**Background**

Spin coaters put a measured dose of photoresist on each wafer. Particles, bubbles or a late drip spoil the wafer. Coater builders need a photoresist dispense pump head for the chemical cabinet. It draws resist from a bottle, filters it and sends each dose to the nozzle. An existing controller drives it.

**Goals**

- At least 14 mL in one shot, at up to 2 mL/s against 3 bar.
- Dose steps of 5 µL or finer, and a small draw-back after each shot.
- All resist passes a 0.1 µm filter, at a rate set independently of the dispense rate.
- The filter is changed without opening a pumping chamber.
- Bubbles at the filter are released on an air signal.

**Constraints**

- 300 heads a year; factory cost up to 4,000 euros each, bought parts included.
- Room: 320 x 135 mm, 350 mm high. At most 12 kg, since one person lifts it.
- Shelf fixing: four M8 screws on 231 x 85 mm.
- Filter cartridge, already in stock: 48 mm across, 90 mm long, with a 22 mm foot and, on top, a 12 mm long sealed spigot for a 16 mm socket.
- Outlet: 1/4 in compression nut. Inlet: flared 1/4 in PFA tube with a 1/2-20 nut. Vent: 1/8 in compression nut. Air: 4 mm hose, 4 to 6 bar.
- Electrical: 24 V, 25-pin D-sub, at most 10 W in all, because warm resist changes viscosity.
- Wetted surfaces withstand PGMEA and ethyl lactate.
- The liquid path holds the highest pressure that the head's own drive can build against a shut line.
- Surroundings at 15 to 35 °C.

---

**What the dose asks of the drive**

I design for 3.6 bar, a fifth above the brief's 3 bar. A full shot should come from one stroke, so that no refill interrupts it.

**1. Two pumps, with the filter between them.** One pump pushing through the filter would force 2 mL/s through it during a shot. One pump sucking through it has less than 1 bar to work with, and draws gas out of the resist. So a feed stage pushes slowly through the filter, and a dispense stage meters the filtered resist. Three spring-loaded check balls set the direction.

**2. Side by side.** The box needs 120 mm of height for a drive, and the filter tower with its fittings rises 197 mm above it. Stacked drives would make 120 + 120 + 197 = 437 mm, against 350 mm allowed. Side by side, the stages are 180 mm apart, and their 107 mm flanges span 287 mm of a 290 mm box.

**3. A small piston moves a large film through oil.** A piston in the resist would rub its seal there and shed particles. A plate pushing the 69 mm film directly would need 3,739 mm² x 0.36 MPa = 1,346 N, and on a 2 mm lead a full motor step would move about 19 µL. A 30 mm piston has 707 mm². It needs 255 N at 3.6 bar, and 23 mm of stroke gives 16.3 mL. Trapped mineral oil carries the motion to a 0.25 mm PTFE film and supports it evenly. The film swings between two shallow domes. The head's dome holds just over 9.5 mL, against 8.1 mL for half a stroke, so the film doesn't bottom on the resist side.

**4. Preloaded ball screw.** With a 2 mm lead and 400 steps a turn, a step is 707 x 2 / 400 = 3.5 µL. A plain screw with 0.05 mm of play would lose 35 µL at each reversal, which ruins the draw-back. At 2 mL/s the screw turns at 85 rpm. With an estimated 30 N of seal drag it takes (255 + 30) x 2 / (2π x 0.9) = 0.10 N m plus preload, against 0.20 N m from a size 23 stepper. The price of a ball screw is that it doesn't hold itself; the motor needs current between shots.

**5. The drive's own limit sets the proof pressure.** The motor stalls at 0.22 N m, of which about 0.01 is preload: (0.21 N m x 0.9 x 2π / 2 mm - 30 N) / 707 mm² = 8 bar. The controller should stop earlier, on each stage's pressure transducer. I fit no relief valve, which would add another wetted cavity, so the liquid path has to hold 8 bar. Without the estimated drag and losses it would be 9.8 bar, so the stall pressure must be measured.

**Keeping resist out of threads and corners**

**6. Screwed rings close the chambers.** A ring presses each head evenly onto the film's rim, between two O-rings squeezed 20%. A pin keeps head and film from turning with it. At 8 bar the seal circle of 73.9 mm carries 3,430 N. With all of that at the inner edge of the 3 mm lip, 7 mm from its root, the lip sees 6 x 12.9 x 7 / 3² = 60 MPa, plus preload still to be worked out, against about 275 MPa at yield for 6061-T6. Greased aluminium threads also gall less on stainless steel than stainless ones would. A greased ring that backs off could spray solvent at up to 8 bar, and without thread friction 3,430 N x 1.5 mm / 2π = 0.82 N m would turn it. So an M4 set screw in the ring's 6 mm wall presses a brass tip onto the thread beneath. Tightened to 0.5 N m, it pushes with about 625 N and, at a friction of 0.1, holds 625 N x 0.1 x 42 mm = 2.6 N m. The cap ring has the same lock, which holds 2.0 N m against 0.37 N m.

**7. Seals ahead of the threads.** Tube stubs and check-valve joints seal at the nose, so resist doesn't reach their threads. The dispense outlet leaves from the top of its dome, where air collects.

**8. A tower around the cartridge.** A 56 mm bore leaves 4 mm round the 48 mm cartridge. Resist flows inward and out through the cap's centre. A second port in the cap takes bubbles to a vent valve, held shut by a spring of about 52 N. Air at 4 bar on 360 mm² gives 144 N and opens it. A screwed cap ring frees cap and cartridge together, with both pumping chambers closed.

**9. One plate carries everything.** Pumps, drives, wiring and handles hang on a 6 mm 304 plate that rests on two ledges in the box. The empty box is bolted to the shelf, and the works are lowered in and held by four side screws. Two handles share the load: at 12 kg, about 59 N each. Stainless posts carry the motors and slow their heat on its way to the pumps.

**Making 300 a year for the price**

The cost aim rules out moulds and forging dies.

- Box, end walls, plates and guide arms: laser cut; the box is folded and welded, with holes clear of the bends.
- Heads, pump bodies, shell, cap and stubs: turned from 316L, then milled where needed. They need thread reliefs and lead-ins for seals.
- Both heads share one dome, seal groove and flange.
- Pistons and posts: 303, which cuts faster, since resist doesn't touch them.
- Diaphragms: cut flat from film. Air at 4 bar sets them into the dome after clamping, so no forming tool is needed.
- Check valves: bodies and connectors machined from PTFE and PFA.
- One motor plate, with mirrored holes, serves both drives.

Bought: steppers with screws, ball nuts, sensors, transducers, compression fittings, O-rings, balls, cartridge, cable parts and fasteners.

**Order of assembly**

1. Weld the ledges, end walls and box. Weld the earth stud under the plate.
2. Fit cylinders, pump bodies, transducers and posts to the plate.
3. Build each drive, push its piston into the cylinder and run it up to centre it. Then tighten the posts' screws.
4. Fit and wire the board.
5. Lay in seals and films, tighten the heads under their rings, and then the rings' lock screws. Set the films with air, then evacuate and fill the oil chambers.
6. Fit handles, shell, cartridge, cap and cap ring, and tighten its lock screw.
7. Fit the vent elbow before the stubs, because it swings over the cap's centre. Add valves and tubes.
8. Thread the cable through its gland, test, lower the works into the box and fit the side screws.

**Check against the brief**

- 14 mL a shot: met, 16.3 mL swept.
- 2 mL/s at 3 bar: to be tested; the torque margin is an estimate.
- 5 µL steps: met, 3.5 µL a full step.
- Draw-back: to be tested at the nozzle.
- Filtering all resist, at its own rate: met, by the sealed cartridge in the only path and by separate drives.
- Filter change: met, with the cap's lines undone and the ring's lock screw loosened first. The cap has no key, so it must be held by its fittings while the ring turns.
- Bubble release: to be tested. A 0.05 mm gap round the cap's spigot, 4 mm high, isn't swept.
- Room: met by the head, 290 x 119 x 317 mm over screw heads and fittings. Its loose cable and plug are drawn about 143 mm across, against 135 mm, and must be led closer in. Lowering the works into the box takes about 430 mm of height, and drawing out the filter about 410 mm. The buyer must still say whether the shelf slides out or is open above.
- 12 kg: estimated at 9 kg, to be weighed.
- Shelf, cartridge, line, air and plug interfaces: met in size, with 8.5 mm holes on 231 x 85 mm, a 16 mm socket, 1/2-20, 7/16-20 and 5/16-20 threads, a 4 mm push-in and D-sub 25. The plug's pinout must still be matched to the controller, and the buyer asked whether that has 24 V motor drivers and 5 V for the sensors.
- 10 W: met, about 8.3 W with both drives at full load: 2 x 3 W of heat in the windings, about 1 W of work from each motor and 0.3 W for the sensors.
- Solvents: met by 316L, 304, PTFE, PFA, ETFE, PEEK and FFKM. Two wetted pipe threads, at the vent port and the inlet block's branch, rely on tape and can hold resist. So can the thread of the vent valve's bonnet, which lies inside its seal.
- Holding 8 bar, or the measured stall if higher: to be tested. The dispense head thins to 2.7 mm round the foot of its cone, and only 0.8 mm separates its slanted port's socket from the dome. Stresses there, and creep of the check block's PTFE threads, must be worked out first.
- 15 to 35 °C: to be tested, mainly for film and seals.
- 4,000 euros: not costed; all parts must be priced before release. Shared parts, flat-cut films, 303 and standard bought parts serve it.

Still open: the rings' locks hold by friction, the cap ring's must be tightened again after each filter change, and film life is unproven. Locks and film need cycling tests before release.

design.py (build123d, millimetres) builds the pieces and their assembly, and ends with product, the parts list, where each made piece names the folder of its shop programs. Its other words: bodies: what moves as one, the first standing still; joins: how the copies of a body hold; joints: a tree, each at 0 in the pose drawn; holds_by: the pair that keeps a setting, or hand, or load; flexible: thin and springy; stops: copies that meet at the end of a range; couples: gears, screws, belts and cables; springs: their two ends; order: each copy with the way it comes from, and how far; show: about six seconds of the product at work; yearly: how many are made in a year; spec: the ratings, loads, sizes and flows of such a product; harnesses: wires and cables with their ends, holds and runs, cut to length; fills: oil, gas, sand, potting or vacuum in a vessel, not drawn. Part 1 of 2:

FILE: design.py
"""Two-stage photoresist pump head: a feed stage under the filter tower, and a dispense stage under the cone."""
from collections import namedtuple
from math import cos, radians, sin, sqrt, tan

from build123d import *


# Box, plate and handles
BOX_L, BOX_W, BOX_H, SHEET = 290, 114, 120, 1.5
FOOT_X, FOOT_Y, FOOT_D = 231, 85, 8.5
PLATE_L, PLATE_W, PLATE_T = BOX_L - 2 * SHEET - 0.8, BOX_W - 2 * SHEET - 0.6, 6
SIDE_SCREW_X, SIDE_SCREW_Z, EDGE_DEPTH = 58, BOX_H - PLATE_T / 2, 8
HANDLE_X, HANDLE_SPAN, HANDLE_D, HANDLE_LEG, HANDLE_R, HANDLE_LEAN, HANDLE_SLANT = 133, 99, 8, 31, 11, 20, 4
LEDGE_L, LEDGE_H, LEDGE_T = 90, 10, 3  # the plate rests on a ledge at each end
HANDLE_TAP, BODY_TAP, POST_TAP, NUT_TAP = 10, 7.5, 9, 7  # depths of threads
COVER_Y, COVER_D, COVER_T, COVER_THREAD = 19, 32, 3, 20
GLAND_AT, GLAND_THREAD, GLAND_PITCH = (28, -44.5), 16, 1.5  # M16 x 1.5
CLEAR = {2.5: 2.9, 3: 3.4, 4: 4.5}
COARSE = {2.5: 0.45, 3: 0.5, 4: 0.7, 5: 0.8}
FINE, RELIEF = 1, 2  # pitch of the small fine threads, and the relief behind them

# Screwed ends that seal at the nose, ahead of the thread: the land butts on the socket's floor, and holds an O-ring in a gland of that height
Nose = namedtuple("Nose", "d pitch core relief thread_end tap depth land gland")
STUB_NOSE = Nose(8, 0.75, 7, 1.2, 6, 7.15, 8.3, 4.6, 0.8)  # O-ring 4.5 x 1
CHECK_NOSE = Nose(15, 1, 13.7, 1.6, 7.5, 9, 10.5, 10.2, 1.2)  # O-ring 10 x 1.5

# Pump stage; heights from the top of the plate, +x toward the other stage
STAGE_X = 90
FLANGE_D, FLANGE_T, NECK, NECK_PITCH, NECK_RELIEF, NECK_THREAD, NECK_TOP = 107, 2, 84, 1.5, 2.5, 13, 15
RING_D, RING_H, RING_Z, LIP = 96, 12, 8, 3
LOCK_D, LOCK_L, LOCK_TIP, LOCK_Z = 4, 6, 1, 3  # a set screw through each ring's wall keeps it from backing off
HEAD_D, HEAD_Z, HEAD_T = 80, 12.5, 4.5
KEY_R, KEY_D, KEY_L, KEY_SUNK, NOTCH = 38.9, 2, 6, 3.5, 2.5  # a pin keeps head and diaphragm from turning with the ring
DISH_D, DISH_FLOOR, DISH_BLEND, DISH_H, FILM = 69, 12, 20, 5.6, 0.25  # the head takes 9.5 mL, against 8.1 of half a stroke
OIL_DISH_H = 6.2  # 2 mL of oil stay under the film at home
RIM_GROOVE, GROOVE_W, GROOVE_H = 71.8, 2.1, 1.2  # O-rings 69 x 1.5, stretched 1% so that they stay in
BODY_SCREWS, OIL_PORT_R, OIL_TAP, OIL_HOLE, OIL_HOLES_D = 72, 26.5, 6.2, 2, 8
BLEED_R, BLEED_Z, BLEED_TAP, BLEED_CORE, BLEED_HOLE, BLEED_BALL, BLEED_SCREW_L = 31.5, 5.5, 7, 8.1, 1.5, 3, 5
BORE, STROKE, OVERRUN, CYL_D, CYL_L, COLLAR_D, COLLAR_T = 30, 23, 0.5, 38, 34, 42, 3  # 16 mL a stroke
FILM_Z = HEAD_Z - FILM

# Drive; heights from the floor, with the piston at mid-stroke
POST_GRID, POST_D, MOTOR_Z, MOUNT_W, MOUNT_T = 82, 8, 45, 92, 5
MOTOR_GRID, PILOT, PILOT_H = 47.14, 38.1, 1.6  # NEMA 23
SHAFT, SCREW, LEAD = 10, 8, 2  # the motor's shaft ends in a ball screw
NUT_D, NUT_L, NUT_FLANGE, NUT_T, NUT_SCREWS = 14, 16, 27, 4, 21  # ball nut 0802
PISTON_Z, PISTON_D, CROWN = 80.5, BORE - 0.3, 4
SEAL_DOWN, SEAL_ROOT, SEAL_W, BAND_DOWN, BAND_ROOT, BAND_W = 3, 26.7, 2.4, 6.7, 27, 2.5  # O-ring and wear ring, from the piston's top
PIN_D, PIN_Y, FLAG_Y, FLAG_W, FLAG_L, SENSOR_EARS = 5, 25, -33, 5, 9.5, 19
NUT_Z, ARM_Z = PISTON_Z - NUT_L, PISTON_Z - NUT_T - SHEET
TO_STOP = STROKE / 2 + OVERRUN
PISTON_L = BOX_H + COLLAR_T - TO_STOP - PISTON_Z
SCREW_ENDS = (NUT_Z - TO_STOP - MOTOR_Z, PISTON_Z + PISTON_L - CROWN - TO_STOP - 1 - MOTOR_Z)  # from the motor's face
POST_L = BOX_H - PLATE_T - MOTOR_Z - MOUNT_T

# Heads and tower; heights from each piece's lower face
CONE_FOOT, CONE_TOP, CONE_Z, CONE_H, SLANT, SLANT_AT, SLANT_DEPTH = 44.5, 31, 6, 20, 30, (18.4, 0, 14), 20
BASE_D, BASE_H, BASE_FLOOR, PORT_Z, FEED_PORT, BOWL_PORT, BOWL_R = 70, 34.5, 25.5, 18.5, 171, 207, 22
SHELL_D, SHELL_BORE, SHELL_L, SHELL_THREADS = 65, 56, 93, (12.5, 9.5)
SHELL_NOSE, SHELL_GLAND, SHELL_SEAL = 58.5, 62.7, 61  # O-rings 58 x 1.5: one on the nose, in the base's gland, and one in the top rebate
CAP_D, CAP_H, CAP_FLANGE, CAP_T, CAP_SPIGOT, VENT_Y = 51, 25, 63, 4, 4, -18.5
CAP_RING_D, CAP_RING_H = 77, 15
FILTER_D, FILTER_FOOT, FILTER_SUNK, SPIGOT_D, SPIGOT_L = 48, 22, 2, 16, 12
BOSS_D, BOSS_AF, BOSS_L, BOWL_BOSS, BOSS_SPOT, BOSS_SUNK, STUB_GAP, STUB_HEX = 11, 9.53, 7.5, 8.5, 12, 1.2, 4.5, 6.3
LONG_BOSS, STUB_FLATS, STUB_BORE = 21.5, 4, 3.2

# Lines: 1/4 in and 1/8 in compression fittings, with their nuts made up
TUBE, PASSAGE, REACH, UNION_REACH, INSERT = 6.35, 4, 25, 18.5, 14
SMALL_TUBE, SMALL_SOCKET, SMALL_THREAD, SMALL_PASSAGE, SMALL_MOUTH, SMALL_INSERT, TPI_20 = 3.2, 3.3, 7.94, 2.3, 5, 7, 1.27
SMALL_CONE = (SMALL_MOUTH - SMALL_SOCKET) / 2 / tan(radians(20))  # the front ferrule's seat
PIPE, PIPE_PITCH, PIPE_DEPTH, PIPE_TAP = 9.73, 0.907, 7, 8.5  # Rp 1/8 ports for taped R 1/8 fittings instead of 1/8 NPT

# Check valves; z runs with the flow
BLOCK_L, BLOCK_W, BLOCK_UP, BLOCK_DOWN = 36, 25, 12, 17
CHECK_D, CHECK_L, JOINT, SPIGOT, CONNECTOR_AF, CONNECTOR_T = 20, 22.5, 14, 9, 17, 4
NIPPLE_HEX, NIPPLE_THREAD, NIPPLE_NOSE, NIPPLE_NOSE_L, NIPPLE_L = 5, 12.7, 6.6, 6.5, 20.5  # flare end for 1/4 in PFA tube, 1/2-20
HEX_NUT_AF, HEX_NUT_L, ROUND_NUT_L, NUT_GAP = 19, 13, 14, 0.5
BALL, CHAMBER, CHECK_SPRING, CHECK_WIRE, CHECK_FITTED, CHECK_LIFT, CUP, FLUTE = 6.35, 7.6, 5, 0.35, 5.5, 1.5, 5.4, 2
FERRULE_D, FERRULE_CONE, FERRULE_BACK = 9, 2.25, 3
BALL_Z = sqrt(BALL**2 - PASSAGE**2) / 2  # heights from the seat's edge
SPRING_Z = BALL_Z + sqrt(BALL**2 - (CHECK_SPRING - 2 * CHECK_WIRE) ** 2) / 2
CUP_Z = BALL_Z + CHECK_LIFT + sqrt(BALL**2 - CUP**2) / 2
CUP_H = SPRING_Z + CHECK_FITTED - CUP_Z
SEAT_CONE = (CHAMBER - PASSAGE) / 2 / tan(radians(59))

# Vent valve; z runs along the stem from the side port to the actuator
VALVE_L, VALVE_W, VALVE_BOSS, VALVE_STUB, VALVE_OFF = 18, 14, 10, 10, 44
BONNET, BONNET_Z, BONNET_AF, BONNET_HEX, BONNET_IN, BONNET_TAP = 10, VALVE_L / 2, 16, 4.5, 6, 7.5
BONNET_SEAL, BONNET_SEAL_H = 12.4, 0.8
STEM_D, STEM_ROD, STEM_LIFT, STEM_SEALS, STEM_GROOVE, STEM_GROOVE_W, SEAT_Z = 5, 4.9, 1.2, (7, 29.5), 3.3, 1.4, -2
ACT_D, ACT_Z, ACT_BASE_L, ACT_CAP_L, ACT_ROUND, ACT_PANEL_D, ACT_PANEL, ACT_SCREWS, ACT_COUNTERBORE, AIR_Z = 41, 21, 11, 17, 6, 26, 0.4, 34, (5, 2.7), 5
ACT_IN, ACT_THREAD, ACT_CORE, ACT_BORE, ACT_GAP, ACT_PISTON_T, ACT_POCKET = 4, 5.5, 7, 22, 0.5, 4, 15.6
ACT_PILOT, ACT_PILOT_H, ACT_STUD, ACT_TAPPED = 29, 1, 5, 5.8  # the pilot centres the cap on the base
ACT_SPRING, ACT_WIRE, ACT_BOSS, ACT_GROOVE, ACT_TAP, ACT_SEAL, ACT_SEAL_H = 12, 1.4, 5, 19.4, 9, 26, 1.2
AIR_SPOT, AIR_STUD, AIR_TAP, AIR_HOLE, AIR_RISER, BREATHER_Z, LEAD_IN = 9, 4, 5.2, 2, 9.5, 9, 0.6
ACT_FLOOR = ACT_BASE_L + ACT_PILOT_H
ACT_PISTON_Z = ACT_Z + ACT_FLOOR + ACT_GAP
ACT_SPRING_L = ACT_POCKET - ACT_PILOT_H - ACT_GAP - ACT_PISTON_T
ACT_BORE_L = ACT_PILOT_H + ACT_GAP + ACT_PISTON_T + STEM_LIFT

# Connection board, parts facing down; header places in its own plane
BOARD_W, BOARD_T, BOARD_GRID, SPACER_L = 68, 1.6, 57, 20
HEADERS = {"J1": (0, 25), "J2": (24, 13), "J3": (-24, 13), "J4": (24, -1), "J5": (-24, -1), "J6": (24, -14), "J7": (-24, -14)}

# Wiring; places on a drive are taken from the middle of the motor's face, +x toward the board
CABLE_D, CABLE_L, GLAND_H, GLAND_GRIP = 10, 430, 22, 18  # the length runs from the plug to where the gland's seal grips
JACKET_IN, EARTH_AT, STUD_L, STUD_FLANGE, WASHER_T, LUG_T = 28, (-16, -40), 10, 0.8, 0.8, 0.8  # the jacket's end and the earth stud, under the plate
ANCHOR_W, ANCHOR_H, ANCHOR_WALL, ANCHOR_REACH, TIE_SLOT = 8, 5, 1.5, 7, 3.2  # screw-on mount for ties of 2.5 mm
ANCHORS = {"home": (26, FLAG_Y, 180), "signal": (33, 26, 0), "motor": (38, -11, -90)}  # each mount's screw, and its bridge's heading; the last is under the motor plate
MOTOR_LEADS, SENSOR_LEADS, TRANSDUCER_L = (0, -30, -33), (3.1, FLAG_Y, MOUNT_T + 2), 33  # where the leads leave each unit
PHASE_AMPS, LAMP_AMPS, GAUGE_AMPS, SIGNAL_AMPS = 1, 0.02, 0.01, 0.001  # two windings of 1.5 ohm take 3 W

CUT, UP, DOWN = Mode.SUBTRACT, (Align.CENTER, Align.CENTER, Align.MIN), (Align.CENTER, Align.CENTER, Align.MAX)
STAGES = [Pos(STAGE_X, 0), Pos(-STAGE_X, 0)]  # feed, dispense
BODIES = [STAGES[0] * Rot(0, 0, 180), STAGES[1]]
FLIP = Rot(180, 0, 0)


def grid(x, y, at=(0, 0)):
    return [(at[0] + i * x / 2, at[1] + j * y / 2) for i in (1, -1) for j in (1, -1)]


def polar(d, *angles, at=(0, 0)):
    return [(at[0] + d / 2 * cos(radians(a)), at[1] + d / 2 * sin(radians(a))) for a in angles]


def frame(origin, z, x=None):
    return Plane(origin, x_dir=x, z_dir=z).location


def rod(d, z0, z1, mode=Mode.ADD):
    with Locations((0, 0, min(z0, z1))):
        Cylinder(d / 2, abs(z1 - z0), align=UP, mode=mode)


def cone(d0, z0, d1, z1, mode=Mode.ADD):
    with Locations((0, 0, z0)):
        Cone(d0 / 2, d1 / 2, z1 - z0, align=UP, mode=mode)


def hexagon(af, z0, z1):
    with BuildSketch(Plane.XY.offset(z0)) as section:
        RegularPolygon(af / 2, 6, major_radius=False)
    extrude(section.sketch, z1 - z0)


def turned(*points, mode=Mode.ADD):
    """Revolves an outline of (diameter, z) about z."""
    with BuildSketch(Plane.XZ) as section:
        Polygon(*[(d / 2, z) for d, z in points], align=None)
    revolve(section.sketch, Axis.Z, mode=mode)


def groove(d, z0, z1):
    turned((d, z0), (d + 12, z0), (d + 12, z1), (d, z1), mode=CUT)


def drilled(d, depth):
    """A blind hole with its point, down from the current places."""
    rod(d, -depth, 0, CUT)
    cone(0, -depth - d / 2 / tan(radians(59)), d, -depth, CUT)


def tapped(d, depth, pitch=None):
    pitch = pitch or COARSE[d]
    rod(d, -depth, 0, CUT)
    drilled(d - pitch, depth + 2 * pitch)


def nose_socket(nose):
    rod(nose.d, -nose.tap, 0, CUT)
    rod(nose.d - nose.pitch, -nose.depth, 0, CUT)


def nose_end(nose):
    """The end that fills a nose_socket, down from the current places."""
    lead = (nose.d - nose.core) / 2
    rod(nose.land, -nose.depth, 0)
    rod(nose.core, nose.gland - nose.depth, 0)
    rod(nose.d, lead - nose.thread_end, -nose.relief)
    cone(nose.core, -nose.thread_end, nose.d, lead - nose.thread_end)


def rim(part, d, z):
    """The circular edge of that diameter and height."""
    return [e for e in part.edges().filter_by(GeomType.CIRCLE) if abs(2 * e.radius - d) < 1e-3 and abs(e.arc_center.Z - z) < 1e-3]


# ---------------------------------------------------------------- box and plate
POSTS = [p for x in (STAGE_X, -STAGE_X) for p in grid(POST_GRID, POST_GRID, (x, 0))]
BODY_HOLES = [p for x in (STAGE_X, -STAGE_X) for p in polar(BODY_SCREWS, 45, 135, 225, 315, at=(x, 0))]
SPACERS = grid(BOARD_GRID, BOARD_GRID, (0, COVER_Y))
HANDLE_FEET = grid(2 * HANDLE_X, HANDLE_SPAN)
SIDES = [(x, side) for side in (-1, 1) for x in (-SIDE_SCREW_X, SIDE_SCREW_X)]
EDGE_HOLES = [frame((x, side * PLATE_W / 2, PLATE_T / 2), (0, side, 0)) for x, side in SIDES]


def make_enclosure():
    with BuildPart() as p:
        for wall, mode in ((0, Mode.ADD), (SHEET, CUT)):
            with BuildSketch(Plane.YZ) as s:
                with Locations((0, wall)):
                    Rectangle(BOX_W - 2 * wall, BOX_H, align=(Align.CENTER, Align.MIN))
                fillet(s.vertices().group_by(Axis.Y)[0], 2 * SHEET - wall)
            extrude(amount=BOX_L / 2, both=True, mode=mode)
        with Locations(*grid(FOOT_X, FOOT_Y)):
            Hole(FOOT_D / 2)
        with Locations(*[frame((x, 0, SIDE_SCREW_Z), (0, 1, 0)) for x in (-SIDE_SCREW_X, SIDE_SCREW_X)]):
            Hole(CLEAR[3] / 2)
    return p.part


def make_end_wall():
    with BuildPart() as p:
        with BuildSketch() as s:
            Rectangle(BOX_W - 2 * SHEET, BOX_H - SHEET, align=(Align.CENTER, Align.MIN))
            fillet(s.vertices().group_by(Axis.Y)[0], SHEET)
        extrude(amount=SHEET)
    return p.part


def make_ledge():
    with BuildPart() as p:
        Box(LEDGE_T, LEDGE_L, LEDGE_H, align=(Align.MAX, Align.CENTER, Align.MAX))
    return p.part


def plate_outline():
    with BuildSketch() as s:
        RectangleRounded(PLATE_L, PLATE_W, 1)
        with Locations(*BODIES):  # openings for cylinder and transducer
            Circle(CYL_D / 2 + 0.25, mode=CUT)
            SlotCenterPoint((OIL_PORT_R / 2, 0), (OIL_PORT_R, 0), 14, mode=CUT)
    return s.sketch


def make_top_plate():
    with BuildPart() as p:
        extrude(plate_outline(), PLATE_T)
        with Locations(*POSTS, *BODY_HOLES, *SPACERS, *HANDLE_FEET):
            Hole(CLEAR[4] / 2)
        with Locations((0, COVER_Y)):
            Hole(COVER_THREAD / 2)
        with Locations(GLAND_AT):
            Hole(GLAND_THREAD / 2)
        with Locations(*EDGE_HOLES):
            tapped(3, EDGE_DEPTH)
    return p.part


def make_handle():
    lean = Vector(sin(radians(HANDLE_LEAN)), 0, cos(radians(HANDLE_LEAN)))
    knee = HANDLE_R * tan(radians(HANDLE_LEAN / 2))
    leg = [Vector(0, -HANDLE_SPAN / 2, 0), Vector(0, -HANDLE_SPAN / 2, HANDLE_LEG + knee)]
    leg.append(leg[1] + lean * (knee + HANDLE_SLANT + HANDLE_R))
    with BuildPart() as p:
        with BuildLine():
            FilletPolyline(*leg, *[v + (0, HANDLE_SPAN, 0) for v in leg[::-1]], radius=HANDLE_R)
        with BuildSketch(Plane(leg[0])):
            Circle(HANDLE_D / 2)
        sweep()
        with Locations(*[Pos(0, y) * FLIP for y in (-HANDLE_SPAN / 2, HANDLE_SPAN / 2)]):
            tapped(4, HANDLE_TAP)
    return p.part


def make_cover():
    with BuildPart() as p:
        rod(COVER_D, 0, COVER_T)
        rod(COVER_THREAD, -PLATE_T, 0)  # M20 x 1
        groove(COVER_THREAD - 1.5, -RELIEF, 0)
        chamfer(rim(p, COVER_D, COVER_T) + rim(p, COVER_THREAD, -PLATE_T), 0.6)
    return p.part


# ---------------------------------------------------------------- pump stage
def rim_groove(z0, z1):
    inner, outer = RIM_GROOVE - GROOVE_W, RIM_GROOVE + GROOVE_W
    turned((inner, z0), (outer, z0), (outer, z1), (inner, z1), mode=CUT)


def dish(rim_z, rise):
    """Half of the pumping chamber: a small flat, a dome and a blend into the rim, all tangent."""
    span = (DISH_D - DISH_FLOOR) / 2
    share = 2 * DISH_BLEND * abs(rise) / (span**2 + rise**2)
    foot, knee, edge = (DISH_FLOOR / 2, rim_z + rise), (DISH_D / 2 - share * span, rim_z + share * rise), (DISH_D / 2, rim_z)
    with BuildSketch(Plane.XZ) as section:
        with BuildLine():
            Polyline(edge, (0, rim_z), (0, rim_z + rise), foot)
            TangentArc(foot, knee, tangent=(1, 0))
            TangentArc(edge, knee, tangent=(-1, 0))
        make_face()
    revolve(section.sketch, Axis.Z, mode=CUT)


NOTCH_R = KEY_R + 0.1


def notch(side):
    with BuildSketch() as s:
        SlotCenterPoint((side * (NOTCH_R + NOTCH), 0), (side * NOTCH_R, 0), NOTCH)
    extrude(s.sketch, HEAD_T, dir=(0, 0, 1), mode=CUT)


OIL_HOLES = [(0, 0), *polar(OIL_HOLES_D, *range(0, 360, 60))]  # small enough for the film to lie on under pressure
BLEED = frame((NECK / 2, 0, BLEED_Z), (1, 0, 0))  # the oil is filled, bled and topped up here, from the top of its chamber
BLEED_SEAT = -BLEED_CORE - (4 - COARSE[4]) / 2 / tan(radians(59)) + BLEED_BALL / 2 / sin(radians(59))


def make_pump_body():
    with BuildPart() as p:
        rod(FLANGE_D, 0, FLANGE_T)
        rod(NECK - 2, FLANGE_T, NECK_TOP)
        rod(NECK, FLANGE_T + NECK_RELIEF, NECK_THREAD)  # it ends low enough for the ring to lift off under the stubs
        fillet(rim(p, FLANGE_D, FLANGE_T), 1.5)
        chamfer(rim(p, NECK, NECK_THREAD), 0.8)
        rod(HEAD_D, FILM_Z, NECK_TOP, CUT)
        dish(FILM_Z, -OIL_DISH_H)
        rim_groove(FILM_Z - GROOVE_H, FILM_Z)
        rod(COLLAR_D, 0, COLLAR_T, CUT)
        with Locations(*OIL_HOLES, (OIL_PORT_R, 0)):
            Hole(OIL_HOLE / 2)
        with Locations(*[Pos(at) * FLIP for at in polar(BODY_SCREWS, 45, 135, 225, 315)]):
            tapped(4, BODY_TAP)
        with Locations(Pos(OIL_PORT_R, 0) * FLIP):
            tapped(5, OIL_TAP)
        with Locations((-KEY_R, 0, FILM_Z)):
            drilled(KEY_D, KEY_SUNK)
        with Locations((BLEED_R, 0, FILM_Z)):
            drilled(BLEED_HOLE, FILM_Z - BLEED_Z + BLEED_HOLE / 2)
        with Locations(BLEED):
            rod(4, -BLEED_TAP, 0, CUT)
            drilled(4 - COARSE[4], BLEED_CORE)
            drilled(BLEED_HOLE, NECK / 2 - BLEED_R)
    return p.part


def make_cylinder():
    with BuildPart() as p:
        rod(CYL_D, COLLAR_T - CYL_L, 0)
        rod(COLLAR_D - 0.1, 0, COLLAR_T)
        groove(COLLAR_D - 4, COLLAR_T - 1.2, COLLAR_T)
        Hole(BORE / 2)
        cone(BORE + 1.2, COLLAR_T - CYL_L, BORE, COLLAR_T - CYL_L + 2, CUT)
    return p.part


def make_diaphragm():  # the head seats on its rim; air at 4 bar then sets it into the dish, so that it runs slack; drawn flat, at mid-stroke
    with BuildPart() as p:
        rod(HEAD_D - 0.2, 0, FILM)
        notch(-1)
    return p.part


def lock_place(d):
    """The outer end of the lock screw in a ring of that diameter."""
    return frame((d / 2, 0, LOCK_Z), (1, 0, 0))


def ring(d, h, thread, relief, bore):
    with BuildPart() as p:
        rod(d, 0, h)  # its diamond knurl is rolled but not drawn
        rod(bore, 0, h, CUT)
        rod(thread, 0, h - LIP, CUT)
        rod(thread + 0.5, h - LIP - relief, h - LIP, CUT)
        chamfer(rim(p, d, 0) + rim(p, d, h), 0.5)
        with Locations(lock_place(d)):
            rod(LOCK_D, -LOCK_L - 1, 0, CUT)
    return p.part


def make_clamp_ring():
    return ring(RING_D, RING_H, NECK, NECK_RELIEF, BASE_D + 0.5)


def make_cap_ring():
    return ring(CAP_RING_D, CAP_RING_H, SHELL_D, RELIEF, CAP_D + 0.5)


SLANT_PORT = frame(SLANT_AT, (cos(radians(SLANT)), 0, sin(radians(SLANT))), (-sin(radians(SLANT)), 0, cos(radians(SLANT))))
BASE_PORTS = [Rot(0, 0, a) * frame((BASE_D / 2, 0, PORT_Z), (1, 0, 0), (0, 0, 1)) for a in (FEED_PORT, BOWL_PORT)]


def chamber(key_side):
    """The flange and the upper half of the pumping chamber, alike in both heads."""
    rod(HEAD_D - 0.1, 0, HEAD_T)
    dish(0, DISH_H)
    rim_groove(0, GROOVE_H)
    notch(key_side)


def stub_port(depth):
    rod(BOSS_SPOT, -BOSS_SUNK, 1.5, CUT)
    drilled(STUB_BORE, depth)
    with Locations((0, 0, -BOSS_SUNK)):
        nose_socket(STUB_NOSE)


def make_dispense_head():
    with BuildPart() as p:
        rod(BASE_D, 0, CONE_Z)
        cone(CONE_FOOT, CONE_Z, CONE_TOP, CONE_H)
        chamber(-1)
        with Locations((0, 0, CONE_H)):
            stub_port(CONE_H)
        with Locations(SLANT_PORT):
            stub_port(SLANT_DEPTH)
    return p.part


BASE_LEDGE = BASE_FLOOR + GROOVE_H - 0.1  # the shell seats on its nose


def make_tower_base():
    with BuildPart() as p:
        rod(BASE_D, 0, BASE_H)
        chamber(1)
        rod(SHELL_GLAND, BASE_FLOOR, BASE_H, CUT)
        rod(SHELL_D, BASE_LEDGE, BASE_H, CUT)
        rod(SHELL_D + 0.5, BASE_LEDGE, BASE_LEDGE + RELIEF, CUT)
        cone(FILTER_FOOT + 0.5, BASE_FLOOR - FILTER_SUNK, FILTER_FOOT + 0.5 + 2 * FILTER_SUNK, BASE_FLOOR, CUT)  # centres the cartridge
        with Locations(BASE_PORTS[0]):  # to the feed chamber
            stub_port(BASE_D / 2)
        with Locations(FLIP):
            drilled(STUB_BORE, PORT_Z + STUB_BORE / 2)
        with Locations(BASE_PORTS[1]):  # to the filter bowl
            stub_port(BASE_D / 2 - BOWL_R)
        with Locations((*polar(2 * BOWL_R, BOWL_PORT)[0], BASE_FLOOR)):
            drilled(STUB_BORE, BASE_FLOOR - PORT_Z + STUB_BORE / 2)
    return p.part


def make_tower_shell():
    with BuildPart() as p:
        rod(SHELL_NOSE, 0, GROOVE_H)
        rod(SHELL_D, GROOVE_H, SHELL_L)  # M65 x 1 at both ends
        rod(SHELL_BORE, 0, SHELL_L, CUT)
        rod(SHELL_SEAL, SHELL_L - GROOVE_H, SHELL_L, CUT)
        chamfer(rim(p, SHELL_D, GROOVE_H) + rim(p, SHELL_D, SHELL_L), 0.7)
    return p.part


def make_tower_cap():
    with BuildPart() as p:
        rod(CAP_D, 0, CAP_H)
        rod(SHELL_BORE - 0.1, 0, CAP_SPIGOT)
        rod(CAP_FLANGE, CAP_SPIGOT, CAP_SPIGOT + CAP_T)
        chamfer(rim(p, CAP_D, CAP_H) + rim(p, SHELL_BORE - 0.1, 0), 0.5)
        rod(SPIGOT_D, 0, SPIGOT_L + 1, CUT)  # cartridge socket
        cone(SPIGOT_D + 3, 0, SPIGOT_D, 2.5, CUT)
        with Locations((0, 0, CAP_H)):
            stub_port(CAP_H)
        with Locations((0, VENT_Y, CAP_H)):
            tapped(PIPE, PIPE_TAP, PIPE_PITCH)
            drilled(PASSAGE, CAP_H)
    return p.part


HEX_CORNERS = polar(BOSS_D, *range(30, 360, 60))  # 3/8 in across flats
FLAT_CORNERS = [(x * BOSS_AF / 2, y * BOSS_D / 2) for x, y in ((1, 1), (-1, 1), (-1, -1), (1, -1))]


def make_stub(boss=BOSS_L, corners=HEX_CORNERS, flats=STUB_HEX):
    with BuildPart() as p:
        with BuildSketch(Plane.XY.offset(boss)):
            Polygon(*corners, align=None)
            Circle(BOSS_D / 2, mode=Mode.INTERSECT)
        extrude(amount=-flats)
        rod(BOSS_D, -BOSS_SUNK, boss - flats)
        rod(TUBE, boss, boss + STUB_GAP + INSERT)
        with Locations((0, 0, -BOSS_SUNK)):
            nose_end(STUB_NOSE)
        Hole(STUB_BORE / 2)
    return p.part


def make_bowl_stub():
    return make_stub(BOWL_BOSS, FLAT_CORNERS, STUB_FLATS)


def make_long_stub():
    return make_stub(LONG_BOSS, FLAT_CORNERS, STUB_FLATS)


# ---------------------------------------------------------------- drive
NUT_HOLES = polar(NUT_SCREWS, 0, 180)
SENSOR_HOLES = [(0, FLAG_Y - SENSOR_EARS / 2), (0, FLAG_Y + SENSOR_EARS / 2)]
ANCHOR_HOLES = [(side * x, y) for side in (1, -1) for x, y, _ in ANCHORS.values()]  # on both sides, so that one plate serves both drives
SEAL_Z, BAND_Z = PISTON_L - SEAL_DOWN, PISTON_L - BAND_DOWN
PISTON_GROOVES = [(SEAL_ROOT, SEAL_Z - SEAL_W / 2, SEAL_Z + SEAL_W / 2), (BAND_ROOT, BAND_Z - BAND_W / 2, BAND_Z + BAND_W / 2 + 0.1)]


def make_piston():  # only its seal and its wear ring touch the bore
    with BuildPart() as p:
        rod(PISTON_D, 0, PISTON_L)
        for sizes in PISTON_GROOVES:
            groove(*sizes)
        chamfer(rim(p, PISTON_D, PISTON_L), 0.5)
        rod(SCREW + 1, 0, PISTON_L - CROWN, CUT)
        with Locations(*[Pos(at) * FLIP for at in NUT_HOLES]):
            tapped(3, NUT_TAP)
    return p.part


def arm_outline(tip):
    """The guide arm's flat, with the flag's tongue reaching to y = tip."""
    with BuildSketch() as s:
        Circle(NUT_FLANGE / 2 + 1.5)
        Rectangle(12, PIN_Y + 5, align=(Align.CENTER, Align.MIN))
        Rectangle(FLAG_W, -tip, align=(Align.CENTER, Align.MAX))
        Circle(NUT_D / 2 + 0.1, mode=CUT)
        with Locations((0, PIN_Y + 3)):
            SlotCenterToCenter(8, PIN_D + 0.2, rotation=90, mode=CUT)
        with Locations(*NUT_HOLES):
            Circle(CLEAR[3] / 2, mode=CUT)
    return s.sketch


ARM_BEND = FLAG_Y + 1.5 * SHEET


def make_guide_arm():
    with BuildPart() as p:
        extrude(arm_outline(ARM_BEND), SHEET, dir=(0, 0, 1))
        with BuildSketch(Plane.YZ):
            with Locations((ARM_BEND, -SHEET)):
                Circle(2 * SHEET)
                Circle(SHEET, mode=CUT)
                Rectangle(2 * SHEET, 2 * SHEET, align=(Align.MAX, Align.MIN), mode=Mode.INTERSECT)
            with Locations((FLAG_Y, -SHEET)):
                Rectangle(SHEET, FLAG_L - 2 * SHEET, align=(Align.CENTER, Align.MAX))
        extrude(amount=FLAG_W / 2, both=True)
    return p.part


def make_motor_plate():
    with BuildPart() as p:
        with BuildSketch():
            RectangleRounded(MOUNT_W, MOUNT_W, 5)
        extrude(amount=MOUNT_T)
        Hole(PILOT / 2 + 0.05)
        with Locations(*grid(POST_GRID, POST_GRID)):
            Hole(CLEAR[4] / 2)
        with Locations(*grid(MOTOR_GRID, MOTOR_GRID)):
            Hole(4 / 2)
        with Locations(*SENSOR_HOLES, *ANCHOR_HOLES):
            Hole(3 / 2)
        with Locations((0, PIN_Y)):
            Hole(PIN_D / 2 - 0.01)
    return p.part


def make_post():
    with BuildPart() as p:
        rod(POST_D, 0, POST_L)
        with Locations(FLIP, Pos(0, 0, POST_L)):
            tapped(4, POST_TAP)
    return p.part


def make_board():
    with BuildPart() as p:
        Box(BOARD_W, BOARD_W, BOARD_T, align=UP)
        with Locations(*grid(BOARD_GRID, BOARD_GRID)):
            Hole(4.3 / 2)
    return p.part


# ---------------------------------------------------------------- check valves
FLUTES = polar(CUP, 45, 135, 225, 315)


def ball_seat(depth):
    """The ball's chamber, whose coned floor meets the passage at that depth."""
    drilled(CHAMBER, depth - SEAT_CONE)


def spring_cup(depth):
    """Its mouth, at that depth, stops the ball; the resist then passes by the flutes."""
    rod(CUP, -depth - CUP_H, -depth, CUT)
    with Locations(*FLUTES):
        rod(FLUTE, -depth - CUP_H, -depth, CUT)


def threaded_end(length):
    """An M14 x 1 end that stands up from the current places."""
    rod(JOINT - 1.5, 0, RELIEF)
    rod(JOINT, RELIEF, length - 0.5)
    cone(JOINT, length - 0.5, JOINT - 1, length)


def tube_spigot():
    threaded_end(SPIGOT)
    rod(TUBE + 0.05, 0, SPIGOT, CUT)
    cone(TUBE + 0.05, SPIGOT - FERRULE_CONE, FERRULE_D, SPIGOT, CUT)


BRANCH = frame((BLOCK_DOWN, 0, 0), (1, 0, 0))
BLOCK_ENDS = [Pos(0, 0, -BLOCK_L / 2) * FLIP, Pos(0, 0, BLOCK_L / 2)]
SEAT_DEPTH = CHECK_NOSE.depth + SEAT_CONE
NOSE_FACE = Pos(0, 0, -CHECK_NOSE.depth) * FLIP


def make_check_block():
    with BuildPart() as p:
        with Locations((-BLOCK_UP, 0)):
            Box(BLOCK_UP + BLOCK_DOWN, BLOCK_W, BLOCK_L, align=(Align.MIN, Align.CENTER, Align.CENTER))
        Hole(PASSAGE / 2)
        with Locations(*BLOCK_ENDS):
            nose_socket(CHECK_NOSE)
        with Locations(BLOCK_ENDS[0]):
            spring_cup(CHECK_NOSE.depth)
        with Locations(BLOCK_ENDS[1]):
            ball_seat(SEAT_DEPTH)
        with Locations(BRANCH):
            tapped(PIPE, PIPE_TAP, PIPE_PITCH)
            rod(PASSAGE, -BLOCK_DOWN, 0, CUT)
    return p.part


NIPPLE_SHOULDER = NIPPLE_L - NIPPLE_NOSE_L


def make_inlet_nipple():  # the supply tube's flared end slides over the nose, and its nut comes with it
    with BuildPart() as p:
        hexagon(CONNECTOR_AF, 0, NIPPLE_HEX)
        nose_end(CHECK_NOSE)
        rod(NIPPLE_THREAD - 1.7, NIPPLE_HEX, NIPPLE_SHOULDER)
        rod(NIPPLE_THREAD, NIPPLE_HEX + RELIEF, NIPPLE_SHOULDER)
        rod(NIPPLE_NOSE, NIPPLE_SHOULDER, NIPPLE_L)
        chamfer(rim(p, NIPPLE_THREAD, NIPPLE_SHOULDER) + rim(p, NIPPLE_NOSE, NIPPLE_L), 0.8)
        Hole(PASSAGE / 2)
        with Locations(NOSE_FACE):
            ball_seat(CUP_Z)
    return p.part


def make_connector():
    with BuildPart() as p:
        hexagon(CONNECTOR_AF, 0, CONNECTOR_T)
        nose_end(CHECK_NOSE)
        with Locations((0, 0, CONNECTOR_T)):
            tube_spigot()
        with Locations(NOSE_FACE):
            rod(CHAMBER, SEAT_CONE - CUP_Z, 0, CUT)
            spring_cup(CUP_Z - SEAT_CONE)
        Hole(PASSAGE / 2)
    return p.part


def make_check_body():
    with BuildPart() as p:
        rod(CHECK_D, 0, CHECK_L)
        with Locations(FLIP):
            tube_spigot()
        with Locations((0, 0, CHECK_L)):
            nose_socket(CHECK_NOSE)
            ball_seat(SEAT_DEPTH)
        Hole(PASSAGE / 2)
    return p.part


NUT_DEPTH = SPIGOT + FERRULE_BACK - NUT_GAP
NUT_THREAD, NUT_HOLE = NUT_DEPTH - 1.5 * FINE, TUBE + 0.25


def nut_bore():
    rod(JOINT, 0, NUT_THREAD, CUT)
    rod(JOINT - FINE, 0, NUT_DEPTH, CUT)
    Hole(NUT_HOLE / 2)


def make_round_nut():
    with BuildPart() as p:
        rod(CHECK_D, 0, ROUND_NUT_L)
        chamfer(rim(p, CHECK_D, ROUND_NUT_L), 0.6)
        nut_bore()
    return p.part


def make_hex_nut():
    with BuildPart() as p:
        hexagon(HEX_NUT_AF, 0, HEX_NUT_L)
        turned((HEX_NUT_AF - 0.5, HEX_NUT_L), (HEX_NUT_AF + 6.5, HEX_NUT_L - 2), (HEX_NUT_AF + 6.5, HEX_NUT_L), mode=CUT)
        nut_bore()
    return p.part


def coil(outer, wire, length):  # the gaps between the coils, which the resist passes in a check valve, are not drawn
    with BuildPart() as p:
        rod(outer, 0, length)
        Hole(outer / 2 - wire)
    return p.part


def make_check_spring():
    return coil(CHECK_SPRING, CHECK_WIRE, CHECK_FITTED)


# ---------------------------------------------------------------- vent valve, shut by its spring
VALVE_PORTS = [Pos(0, 0, -VALVE_L / 2) * FLIP, frame((VALVE_BOSS, 0, 0), (1, 0, 0))]
PAD_L, PAD_H = 10, 1
VALVE_BACK = VALVE_W / 2 + PAD_H
ACT_HOLES = polar(ACT_SCREWS, 70, 250)
AIR_PORT = frame((ACT_D / 2 - 0.6, 0, AIR_Z), (1, 0, 0), (0, 0, 1))
BREATHER = frame((ACT_D / 2, 0, BREATHER_Z), (1, 0, 0))  # vents the spring room
BONNET_END = ACT_Z + ACT_IN  # its open thread vents the room between the stem's liquid and air seals
STEM_MOUTH = STEM_D + 2 * LEAD_IN * tan(radians(30))


def make_valve_body():
    with BuildPart() as p:
        with Locations(VALVE_PORTS[1]):  # cut from bar instead of forged
            cone(24, -5, 11, 0)
            rod(24, -VALVE_BOSS - VALVE_BACK, -5)
        with BuildSketch(Plane.XZ):
            with Locations((-VALVE_W / 2, 0)):
                Rectangle(VALVE_W / 2 + VALVE_BOSS, VALVE_L, align=(Align.MIN, Align.CENTER))
                Rectangle(PAD_H, PAD_L, align=(Align.MAX, Align.CENTER))
        extrude(amount=VALVE_W / 2, both=True, mode=Mode.INTERSECT)
        with Locations(*VALVE_PORTS):  # 1/8 in compression, 5/16-20
            rod(SMALL_THREAD - 1.7, 0, RELIEF)
            rod(SMALL_THREAD, RELIEF, VALVE_STUB - 0.6)
            cone(SMALL_THREAD, VALVE_STUB - 0.6, SMALL_THREAD - 1.2, VALVE_STUB)
            rod(SMALL_SOCKET, VALVE_STUB - SMALL_INSERT, VALVE_STUB, CUT)
            cone(SMALL_SOCKET, VALVE_STUB - SMALL_CONE, SMALL_MOUTH, VALVE_STUB, CUT)
            rod(SMALL_PASSAGE, -VALVE_BOSS, VALVE_STUB, CUT)
        rod(BONNET, VALVE_L / 2 - BONNET_TAP, VALVE_L / 2, CUT)
        rod(BONNET - FINE, SEAT_Z, VALVE_L / 2, CUT)
        rod(BONNET_SEAL, BONNET_Z - BONNET_SEAL_H, BONNET_Z, CUT)
    return p.part


def stem_bore(top):
    Hole(STEM_D / 2)
    cone(STEM_D, top - LEAD_IN, STEM_MOUTH, top, CUT)


def make_bonnet():
    with BuildPart() as p:
        hexagon(BONNET_AF, 0, BONNET_HEX)
        with Locations((0, 0, BONNET_HEX)):
            threaded_end(BONNET_END - BONNET_Z - BONNET_HEX)
        rod(BONNET - 1.5, -RELIEF, 0)
        rod(BONNET, -BONNET_IN, -RELIEF)
        chamfer(rim(p, BONNET, -BONNET_IN), 0.5)
        stem_bore(BONNET_END - BONNET_Z)
    return p.part


def make_stem():
    tip, d = SEAT_Z - 0.5, STEM_ROD
    with BuildPart() as p:
        turned((0, tip), (SMALL_PASSAGE - 1, tip), (d, tip + (d - SMALL_PASSAGE + 1) / 2), (d, ACT_PISTON_Z), (0, ACT_PISTON_Z))
        rod(3, ACT_PISTON_Z, ACT_PISTON_Z + ACT_STUD)
        groove(2.3, ACT_PISTON_Z, ACT_PISTON_Z + 1)
        for z in STEM_SEALS:
            groove(STEM_GROOVE, z - STEM_GROOVE_W / 2, z + STEM_GROOVE_W / 2)
    return p.part


def make_valve_piston():
    with BuildPart() as p:
        rod(ACT_BORE - 0.1, 0, ACT_PISTON_T)
        rod(ACT_SPRING - 2 * ACT_WIRE - 0.7, 0, ACT_PISTON_T + ACT_BOSS)
        groove(ACT_GROOVE, ACT_PISTON_T / 2 - 1, ACT_PISTON_T / 2 + 1)
        with Locations(FLIP):  # blind, so that no air passes the thread
            tapped(3, ACT_TAPPED)
    return p.part


def make_actuator_base():
    with BuildPart() as p:
        rod(ACT_D, 0, ACT_BASE_L)
        chamfer(rim(p, ACT_D, 0) + rim(p, ACT_D, ACT_BASE_L), 0.3)
        rod(ACT_PILOT - 0.05, ACT_BASE_L, ACT_FLOOR)
        rod(JOINT, 0, ACT_THREAD, CUT)
        rod(JOINT - FINE, 0, ACT_CORE, CUT)
        stem_bore(ACT_FLOOR)
        with Locations((AIR_RISER, 0, ACT_FLOOR)):
            drilled(AIR_HOLE, ACT_FLOOR - AIR_Z + AIR_HOLE / 2)
        with Locations(*[Pos(at) * FLIP for at in ACT_HOLES]):
            CounterBoreHole(CLEAR[2.5] / 2, ACT_COUNTERBORE[0] / 2, ACT_COUNTERBORE[1])
        with Locations(AIR_PORT):
            rod(AIR_SPOT, 0, 1, CUT)
            tapped(5, AIR_TAP)
            drilled(AIR_HOLE, AIR_PORT.position.X - AIR_RISER)
    return p.part

def make_actuator_cap():
    with BuildPart() as p:
        rod(ACT_D, 0, ACT_CAP_L)
        fillet(rim(p, ACT_D, ACT_CAP_L), ACT_ROUND)
        chamfer(rim(p, ACT_D, 0), 0.3)
        rod(ACT_PANEL_D, ACT_CAP_L - ACT_PANEL, ACT_CAP_L, CUT)
        rod(ACT_PILOT, 0, ACT_PILOT_H, CUT)
        with Locations((0, 0, ACT_PILOT_H)):
            rod(ACT_SEAL, 0, ACT_SEAL_H, CUT)
            cone(ACT_BORE + LEAD_IN, ACT_SEAL_H, ACT_BORE, ACT_SEAL_H + LEAD_IN, CUT)
        rod(ACT_BORE, 0, ACT_BORE_L, CUT)
        rod(ACT_SPRING + 1, 0, ACT_POCKET, CUT)
        with Locations(*[Pos(at) * FLIP for at in ACT_HOLES]):
            tapped(2.5, ACT_TAP)
        with Locations(BREATHER):
            rod(AIR_HOLE, -ACT_D / 2, 0, CUT)
    return p.part


def make_valve_spring():
    return coil(ACT_SPRING, ACT_WIRE, ACT_SPRING_L)


# ---------------------------------------------------------------- bought parts
def screw(d, length, head_d, head_h, round_r=0.3, socket=None):
    with BuildPart() as p:
        rod(head_d, 0, head_h)
        fillet(rim(p, head_d, head_h), round_r)
        rod(d, -length, 0)
        with BuildSketch(Plane.XY.offset(head_h)):
            if socket:
                RegularPolygon(socket / 2, 6, major_radius=False)
            else:
                Rectangle(d, 0.7)
                Rectangle(0.7, d)
        extrude(amount=-head_h / 2, mode=CUT)
    return p.part


def make_lock_screw():  # its brass tip bears on the thread under the ring
    with BuildPart() as p:
        rod(LOCK_D, LOCK_TIP - LOCK_L, 0)
        rod(LOCK_D - 1.5, -LOCK_L, 0)
        with BuildSketch():
            RegularPolygon(1, 6, major_radius=False)
        extrude(amount=-2.5, mode=CUT)
    return p.part


def make_cap_screw(d, length):
    return screw(d, length, {2.5: 4.5, 3: 5.5, 4: 7}[d], d, socket={2.5: 2, 3: 2.5, 4: 3}[d])


def make_oring(bore, cord):
    return Torus((bore + cord) / 2, cord / 2)


def compression_end(reach, af=14.3, tube=TUBE, length=12.7):
    """A neck with its nut, which holds the ferrules, up to that reach from the fitting's middle."""
    rod(0.68 * af, 0, reach - length)
    add(nut_blank(af, length).moved(Pos(0, 0, reach - length)))


def nut_blank(af, length):
    with BuildPart(mode=Mode.PRIVATE) as p:
        hexagon(af, 0, length)
        turned((0, 0), (af, 0), (1.16 * af, 0.7), (1.16 * af, length - 3.2), (af - 1, length - 2.3), (af - 1, length - 0.5), (af - 2, length), (0, length), mode=Mode.INTERSECT)
    return p.part


def elbow_body(half, leg):
    with BuildSketch(Plane.XZ) as s:
        Polygon((-half, -half), (leg, -half), (leg, half), (half, leg), (-half, leg), align=None)
        fillet(s.vertices().sort_by_distance((-half, -half, 0))[0], half)
    with BuildPart(mode=Mode.PRIVATE) as p:
        extrude(s.sketch, half, both=True)
        chamfer([e for e in p.edges() if abs(e.center().Y) > half - 0.01 and e.center().X + e.center().Z < half], half / 2.5)
    add(p.part)


SIDEWAYS = frame((0, 0, 0), (1, 0, 0), (0, 0, 1))


def make_elbow(open_end=False):
    """Union elbow with legs along z and x; the outlet's x leg shows its 7/16-20 thread."""
    with BuildPart() as p:
        elbow_body(6.3, 9)
        compression_end(REACH)
        with Locations(SIDEWAYS):
            if open_end:
                rod(11.1, 0, 19)
                cone(TUBE, 15, 9.4, 19, CUT)
            else:
                compression_end(REACH)
        with Locations(Location(), SIDEWAYS):
            rod(TUBE, REACH - INSERT, REACH, CUT)
            rod(4.8, -2, REACH, CUT)
    return p.part


def make_union():
    with BuildPart() as p:
        hexagon(12.7, -2.5, 2.5)
        with Locations(Location(), FLIP):
            compression_end(UNION_REACH)
            rod(TUBE, UNION_REACH - INSERT, UNION_REACH, CUT)
        Hole(2.4)
    return p.part


VENT_ELBOW_H, VENT_REACH = 15.5, 19.5


def make_vent_elbow():
    with BuildPart() as p:
        elbow_body(5.6, 6.5)
        rod(PIPE, 0, VENT_ELBOW_H + PIPE_DEPTH)
        rod(PASSAGE, -1.5, VENT_ELBOW_H + PIPE_DEPTH, CUT)
        with Locations(SIDEWAYS):
            compression_end(VENT_REACH, 11.1, length=11.5)
            rod(SMALL_TUBE, 9, VENT_REACH, CUT)
            rod(SMALL_PASSAGE, 0, VENT_REACH, CUT)
    return p.part


def make_vent_nut():
    with BuildPart() as p:
        add(nut_blank(11.1, 11.5))
        rod(SMALL_THREAD, 0, VALVE_STUB - RELIEF + 0.5, CUT)
        Hole(SMALL_TUBE / 2)
    return p.part


def make_air_elbow():
    with BuildPart() as p:
        rod(5, -AIR_STUD, 0)
        rod(8.5, 0, 2)
        hexagon(9, 2, 6)
        rod(7, 6, 12)
        with Locations(frame((0, 0, 12), (1, 0, 0))):
            Sphere(3.7)
            for d, z0, z1 in ((7, 0, 20), (10.5, 9, 14), (10, 14, 19), (9.5, 20, 21)):
                rod(d, z0, z1)
            rod(4, 8, 21, CUT)
            rod(2.5, 0, 21, CUT)
        rod(2.5, -AIR_STUD, 13, CUT)
    return p.part


FLARE_L = 28


def make_flare_fitting():
    with BuildPart() as p:
        rod(PIPE, -PIPE_DEPTH, 0)
        hexagon(17, 0, 7)
        turned((0, 7), (12.7, 7), (12.7, 12), (19, 12), (20.5, 14), (20.5, FLARE_L - 2), (17, FLARE_L), (0, FLARE_L))
        for z in range(16, FLARE_L - 3, 2):
            groove(20, z, z + 1)
        rod(TUBE, FLARE_L - INSERT, FLARE_L, CUT)
        Hole(PASSAGE / 2)
    return p.part


def make_ferrule():
    with BuildPart() as p:
        turned((TUBE, -FERRULE_CONE + 0.4), (TUBE + 0.5, -FERRULE_CONE + 0.4), (FERRULE_D, 0), (FERRULE_D, FERRULE_BACK), (TUBE, FERRULE_BACK))
    return p.part


def make_sleeve(outer, bore, length, af=None):
    with BuildPart() as p:
        hexagon(af, 0, length) if af else rod(outer, 0, length)
        Hole(bore / 2)
    return p.part


def make_wear_ring():
    with BuildPart() as p:
        rod(BORE - 0.05, 0, BAND_W)
        Hole(BAND_ROOT / 2)
        Box(BORE, 1, BAND_W, align=(Align.MIN, Align.CENTER, Align.MIN), mode=CUT)
    return p.part


def make_tube(start, start_in, end, end_in, leads, radius):
    """A heat-formed tube from one fitting's mouth to another's, in the first one's frame; leads run from the mouths to the corners of its two bends."""
    end = Plane(start.inverse() * end)
    with BuildPart() as p:
        with BuildLine():
            FilletPolyline((0, 0, -start_in), (0, 0, leads[0]), end.origin + end.z_dir * leads[1], end.origin - end.z_dir * end_in, radius=radius)
        with BuildSketch(Plane.XY.offset(-start_in)):
            Circle(TUBE / 2)
            Circle(PASSAGE / 2, mode=CUT)
        sweep()
    return p.part


FILTER_L = FILTER_SUNK + SHELL_L - CAP_SPIGOT - 1  # 1 mm of end float under the cap
FILTER_SEALS = (5, 9)


def make_filter():  # the membrane behind the cage's windows is left out
    with BuildPart() as p:
        rod(FILTER_FOOT, 0, FILTER_L)
        rod(FILTER_D, FILTER_SUNK + 3, FILTER_L - 3)
        rod(SPIGOT_D - 0.2, FILTER_L, FILTER_L + SPIGOT_L)
        for z in FILTER_SEALS:
            groove(SPIGOT_D - 2.4, FILTER_L + z - 1, FILTER_L + z + 1)
        rod(9, 8, FILTER_L + SPIGOT_L, CUT)
        with Locations((0, 0, FILTER_L / 2)), PolarLocations(0, 3, angular_range=180):
            Box(FILTER_D + 2, 4.5, FILTER_L - 24, mode=CUT)
    return p.part


def make_motor():
    with BuildPart() as p:
        with BuildSketch():
            RectangleRounded(56.4, 56.4, 4)
            with GridLocations(MOTOR_GRID, MOTOR_GRID, 2, 2):
                Circle(2.5, mode=CUT)
        extrude(amount=-5)
        with BuildSketch():
            Rectangle(56.4, 56.4)
            with GridLocations(56.4, 56.4, 2, 2):
                Rectangle(18, 18, mode=CUT)
        extrude(amount=-41)
        with BuildSketch(Plane(MOTOR_LEADS, (1, 0, 0), (0, 1, 0))):  # the leads' grommet
            SlotOverall(10, 5)
        extrude(amount=3)
        rod(PILOT, 0, PILOT_H)
        rod(SHAFT + 0.1, -30, PILOT_H, CUT)
    return p.part


def make_motor_shaft():
    with BuildPart() as p:
        rod(SHAFT, -30, SCREW_ENDS[0])
        rod(SCREW, *SCREW_ENDS)
    return p.part


def make_drive_nut():
    with BuildPart() as p:
        rod(NUT_D, 0, NUT_L)
        rod(NUT_FLANGE, NUT_L - NUT_T, NUT_L)
        Hole(SCREW / 2)
        with Locations(*NUT_HOLES):
            Hole(CLEAR[3] / 2)
    return p.part


def make_sensor():
    with BuildPart() as p:
        with BuildSketch():
            SlotCenterToCenter(SENSOR_EARS, 6.2, rotation=90)
        extrude(amount=2.5)
        Box(6.2, 12, 10, align=UP)
        with Locations((0, 0, 3)):
            Box(7, 3.1, 8, align=UP, mode=CUT)
        with GridLocations(0, SENSOR_EARS, 1, 2):
            Hole(1.6)
    return p.part


def make_transducer():
    """With its M5 stud and seal, and the boot of its leads."""
    with BuildPart() as p:
        rod(5, -5, 0)
        rod(9, 0, PLATE_T + 1)
        hexagon(10, PLATE_T + 1, 30)
        rod(5, 30, TRANSDUCER_L)
    return p.part


def make_tie_mount():
    """The bundle lies along x, over the sunk screw and the bridge that its tie passes under."""
    with BuildPart() as p:
        with BuildSketch():
            Circle(ANCHOR_W / 2)
            Rectangle(ANCHOR_REACH + TIE_SLOT / 2 + ANCHOR_WALL, ANCHOR_W / 2, align=(Align.MIN, Align.CENTER))
        extrude(amount=ANCHOR_H)
        with Locations((ANCHOR_REACH, 0, ANCHOR_H / 2)):
            Box(TIE_SLOT, ANCHOR_W, ANCHOR_H - 2 * ANCHOR_WALL, mode=CUT)
        with Locations((0, 0, ANCHOR_H)):
            CounterBoreHole(CLEAR[3] / 2, 3, ANCHOR_H - ANCHOR_WALL)
    return p.part


def make_earth_stud():
    with BuildPart() as p:
        rod(5.5, 0, STUD_FLANGE)
        rod(4, 0, STUD_L)
    return p.part


def make_gland():
    with BuildPart() as p:
        rod(GLAND_THREAD, -8, 6)
        hexagon(19, 0, 4)
        hexagon(19, 6, 15)
        rod(18.8, 15, GLAND_H)
        fillet(rim(p, 18.8, GLAND_H), 3)
        Hole(CABLE_D / 2)
    return p.part


PLUG_L = 43


def make_plug():
    """D-sub 25 in its hood; x runs from the cable to the pins."""
    half = [(2, 7), (8, 8), (19, 19.5), (PLUG_L - 7, 19.5), (PLUG_L - 7, 26.5), (PLUG_L, 26.5)]
    with BuildPart() as p:
        with BuildSketch() as s:
            Polygon(*[(x, -y) for x, y in half], *half[::-1], align=None)
            fillet(s.vertices().filter_by_position(Axis.X, 7, 21), 7)
        extrude(amount=6.5, both=True)
        fillet([e for e in p.edges() if abs(e.center().Z) > 6.4 and 3 < e.center().X < PLUG_L - 8], 2.5)
        with BuildSketch(Plane.YZ.offset(PLUG_L)) as s:
            Trapezoid(39, 8, 80)
            fillet(s.vertices(), 2)
        extrude(amount=6)
        with Locations(SIDEWAYS):
            rod(13, 0, 2)
            with Locations((0, 23.5), (0, -23.5)):
                rod(4, PLUG_L - 10, PLUG_L - 7)
        with Locations((19, 12, 7), (19, -12, 7), (19, 12, -4), (19, -12, -4)):
            rod(6, -3, 0, CUT)
        with Locations((19, 12, 0), (19, -12, 0)):
            rod(4, -6, 6)
        with Locations((PLUG_L - 2, 0, 6.5), (PLUG_L - 2, 0, -5.5)), GridLocations(0, 4, 1, 9):
            rod(1.4, -1, 0, CUT)
    return p.part


# ---------------------------------------------------------------- places
FEED, DISPENSE = STAGES
DECK, UNDER = Pos(0, 0, BOX_H), Pos(0, 0, BOX_H - PLATE_T)


def up(z):
    return Pos(0, 0, z)


def elbow_on(port, heading, boss=BOSS_L):
    """An elbow whose z leg is on the stub of that port, its x leg turned by heading."""
    return port * up(boss + STUB_GAP + REACH) * Rot(0, 0, heading) * FLIP


def mouth(elbow):
    return elbow * SIDEWAYS * up(REACH)


CONE, BASE = DISPENSE * DECK * up(HEAD_Z), FEED * DECK * up(HEAD_Z)
SHELL = BASE * up(BASE_FLOOR)
CAP = SHELL * up(SHELL_L - CAP_SPIGOT)
FILTER = SHELL * up(-FILTER_SUNK)
CLAMP_RINGS = [s * Rot(0, 0, 180) * DECK * up(RING_Z) for s in BODIES]  # their locks face outward
CAP_RING = CAP * up(CAP_SPIGOT + CAP_T + LIP - CAP_RING_H)
LOCKS = [*[place * lock_place(RING_D) for place in CLAMP_RINGS], CAP_RING * lock_place(CAP_RING_D)]
STUBS = [CONE * up(CONE_H), CONE * SLANT_PORT, CAP * up(CAP_H)]
SIDE_STUBS = [BASE * port for port in BASE_PORTS]
OUTLET = elbow_on(STUBS[0], 230)
UNION = STUBS[1] * up(BOSS_L + STUB_GAP + UNION_REACH)
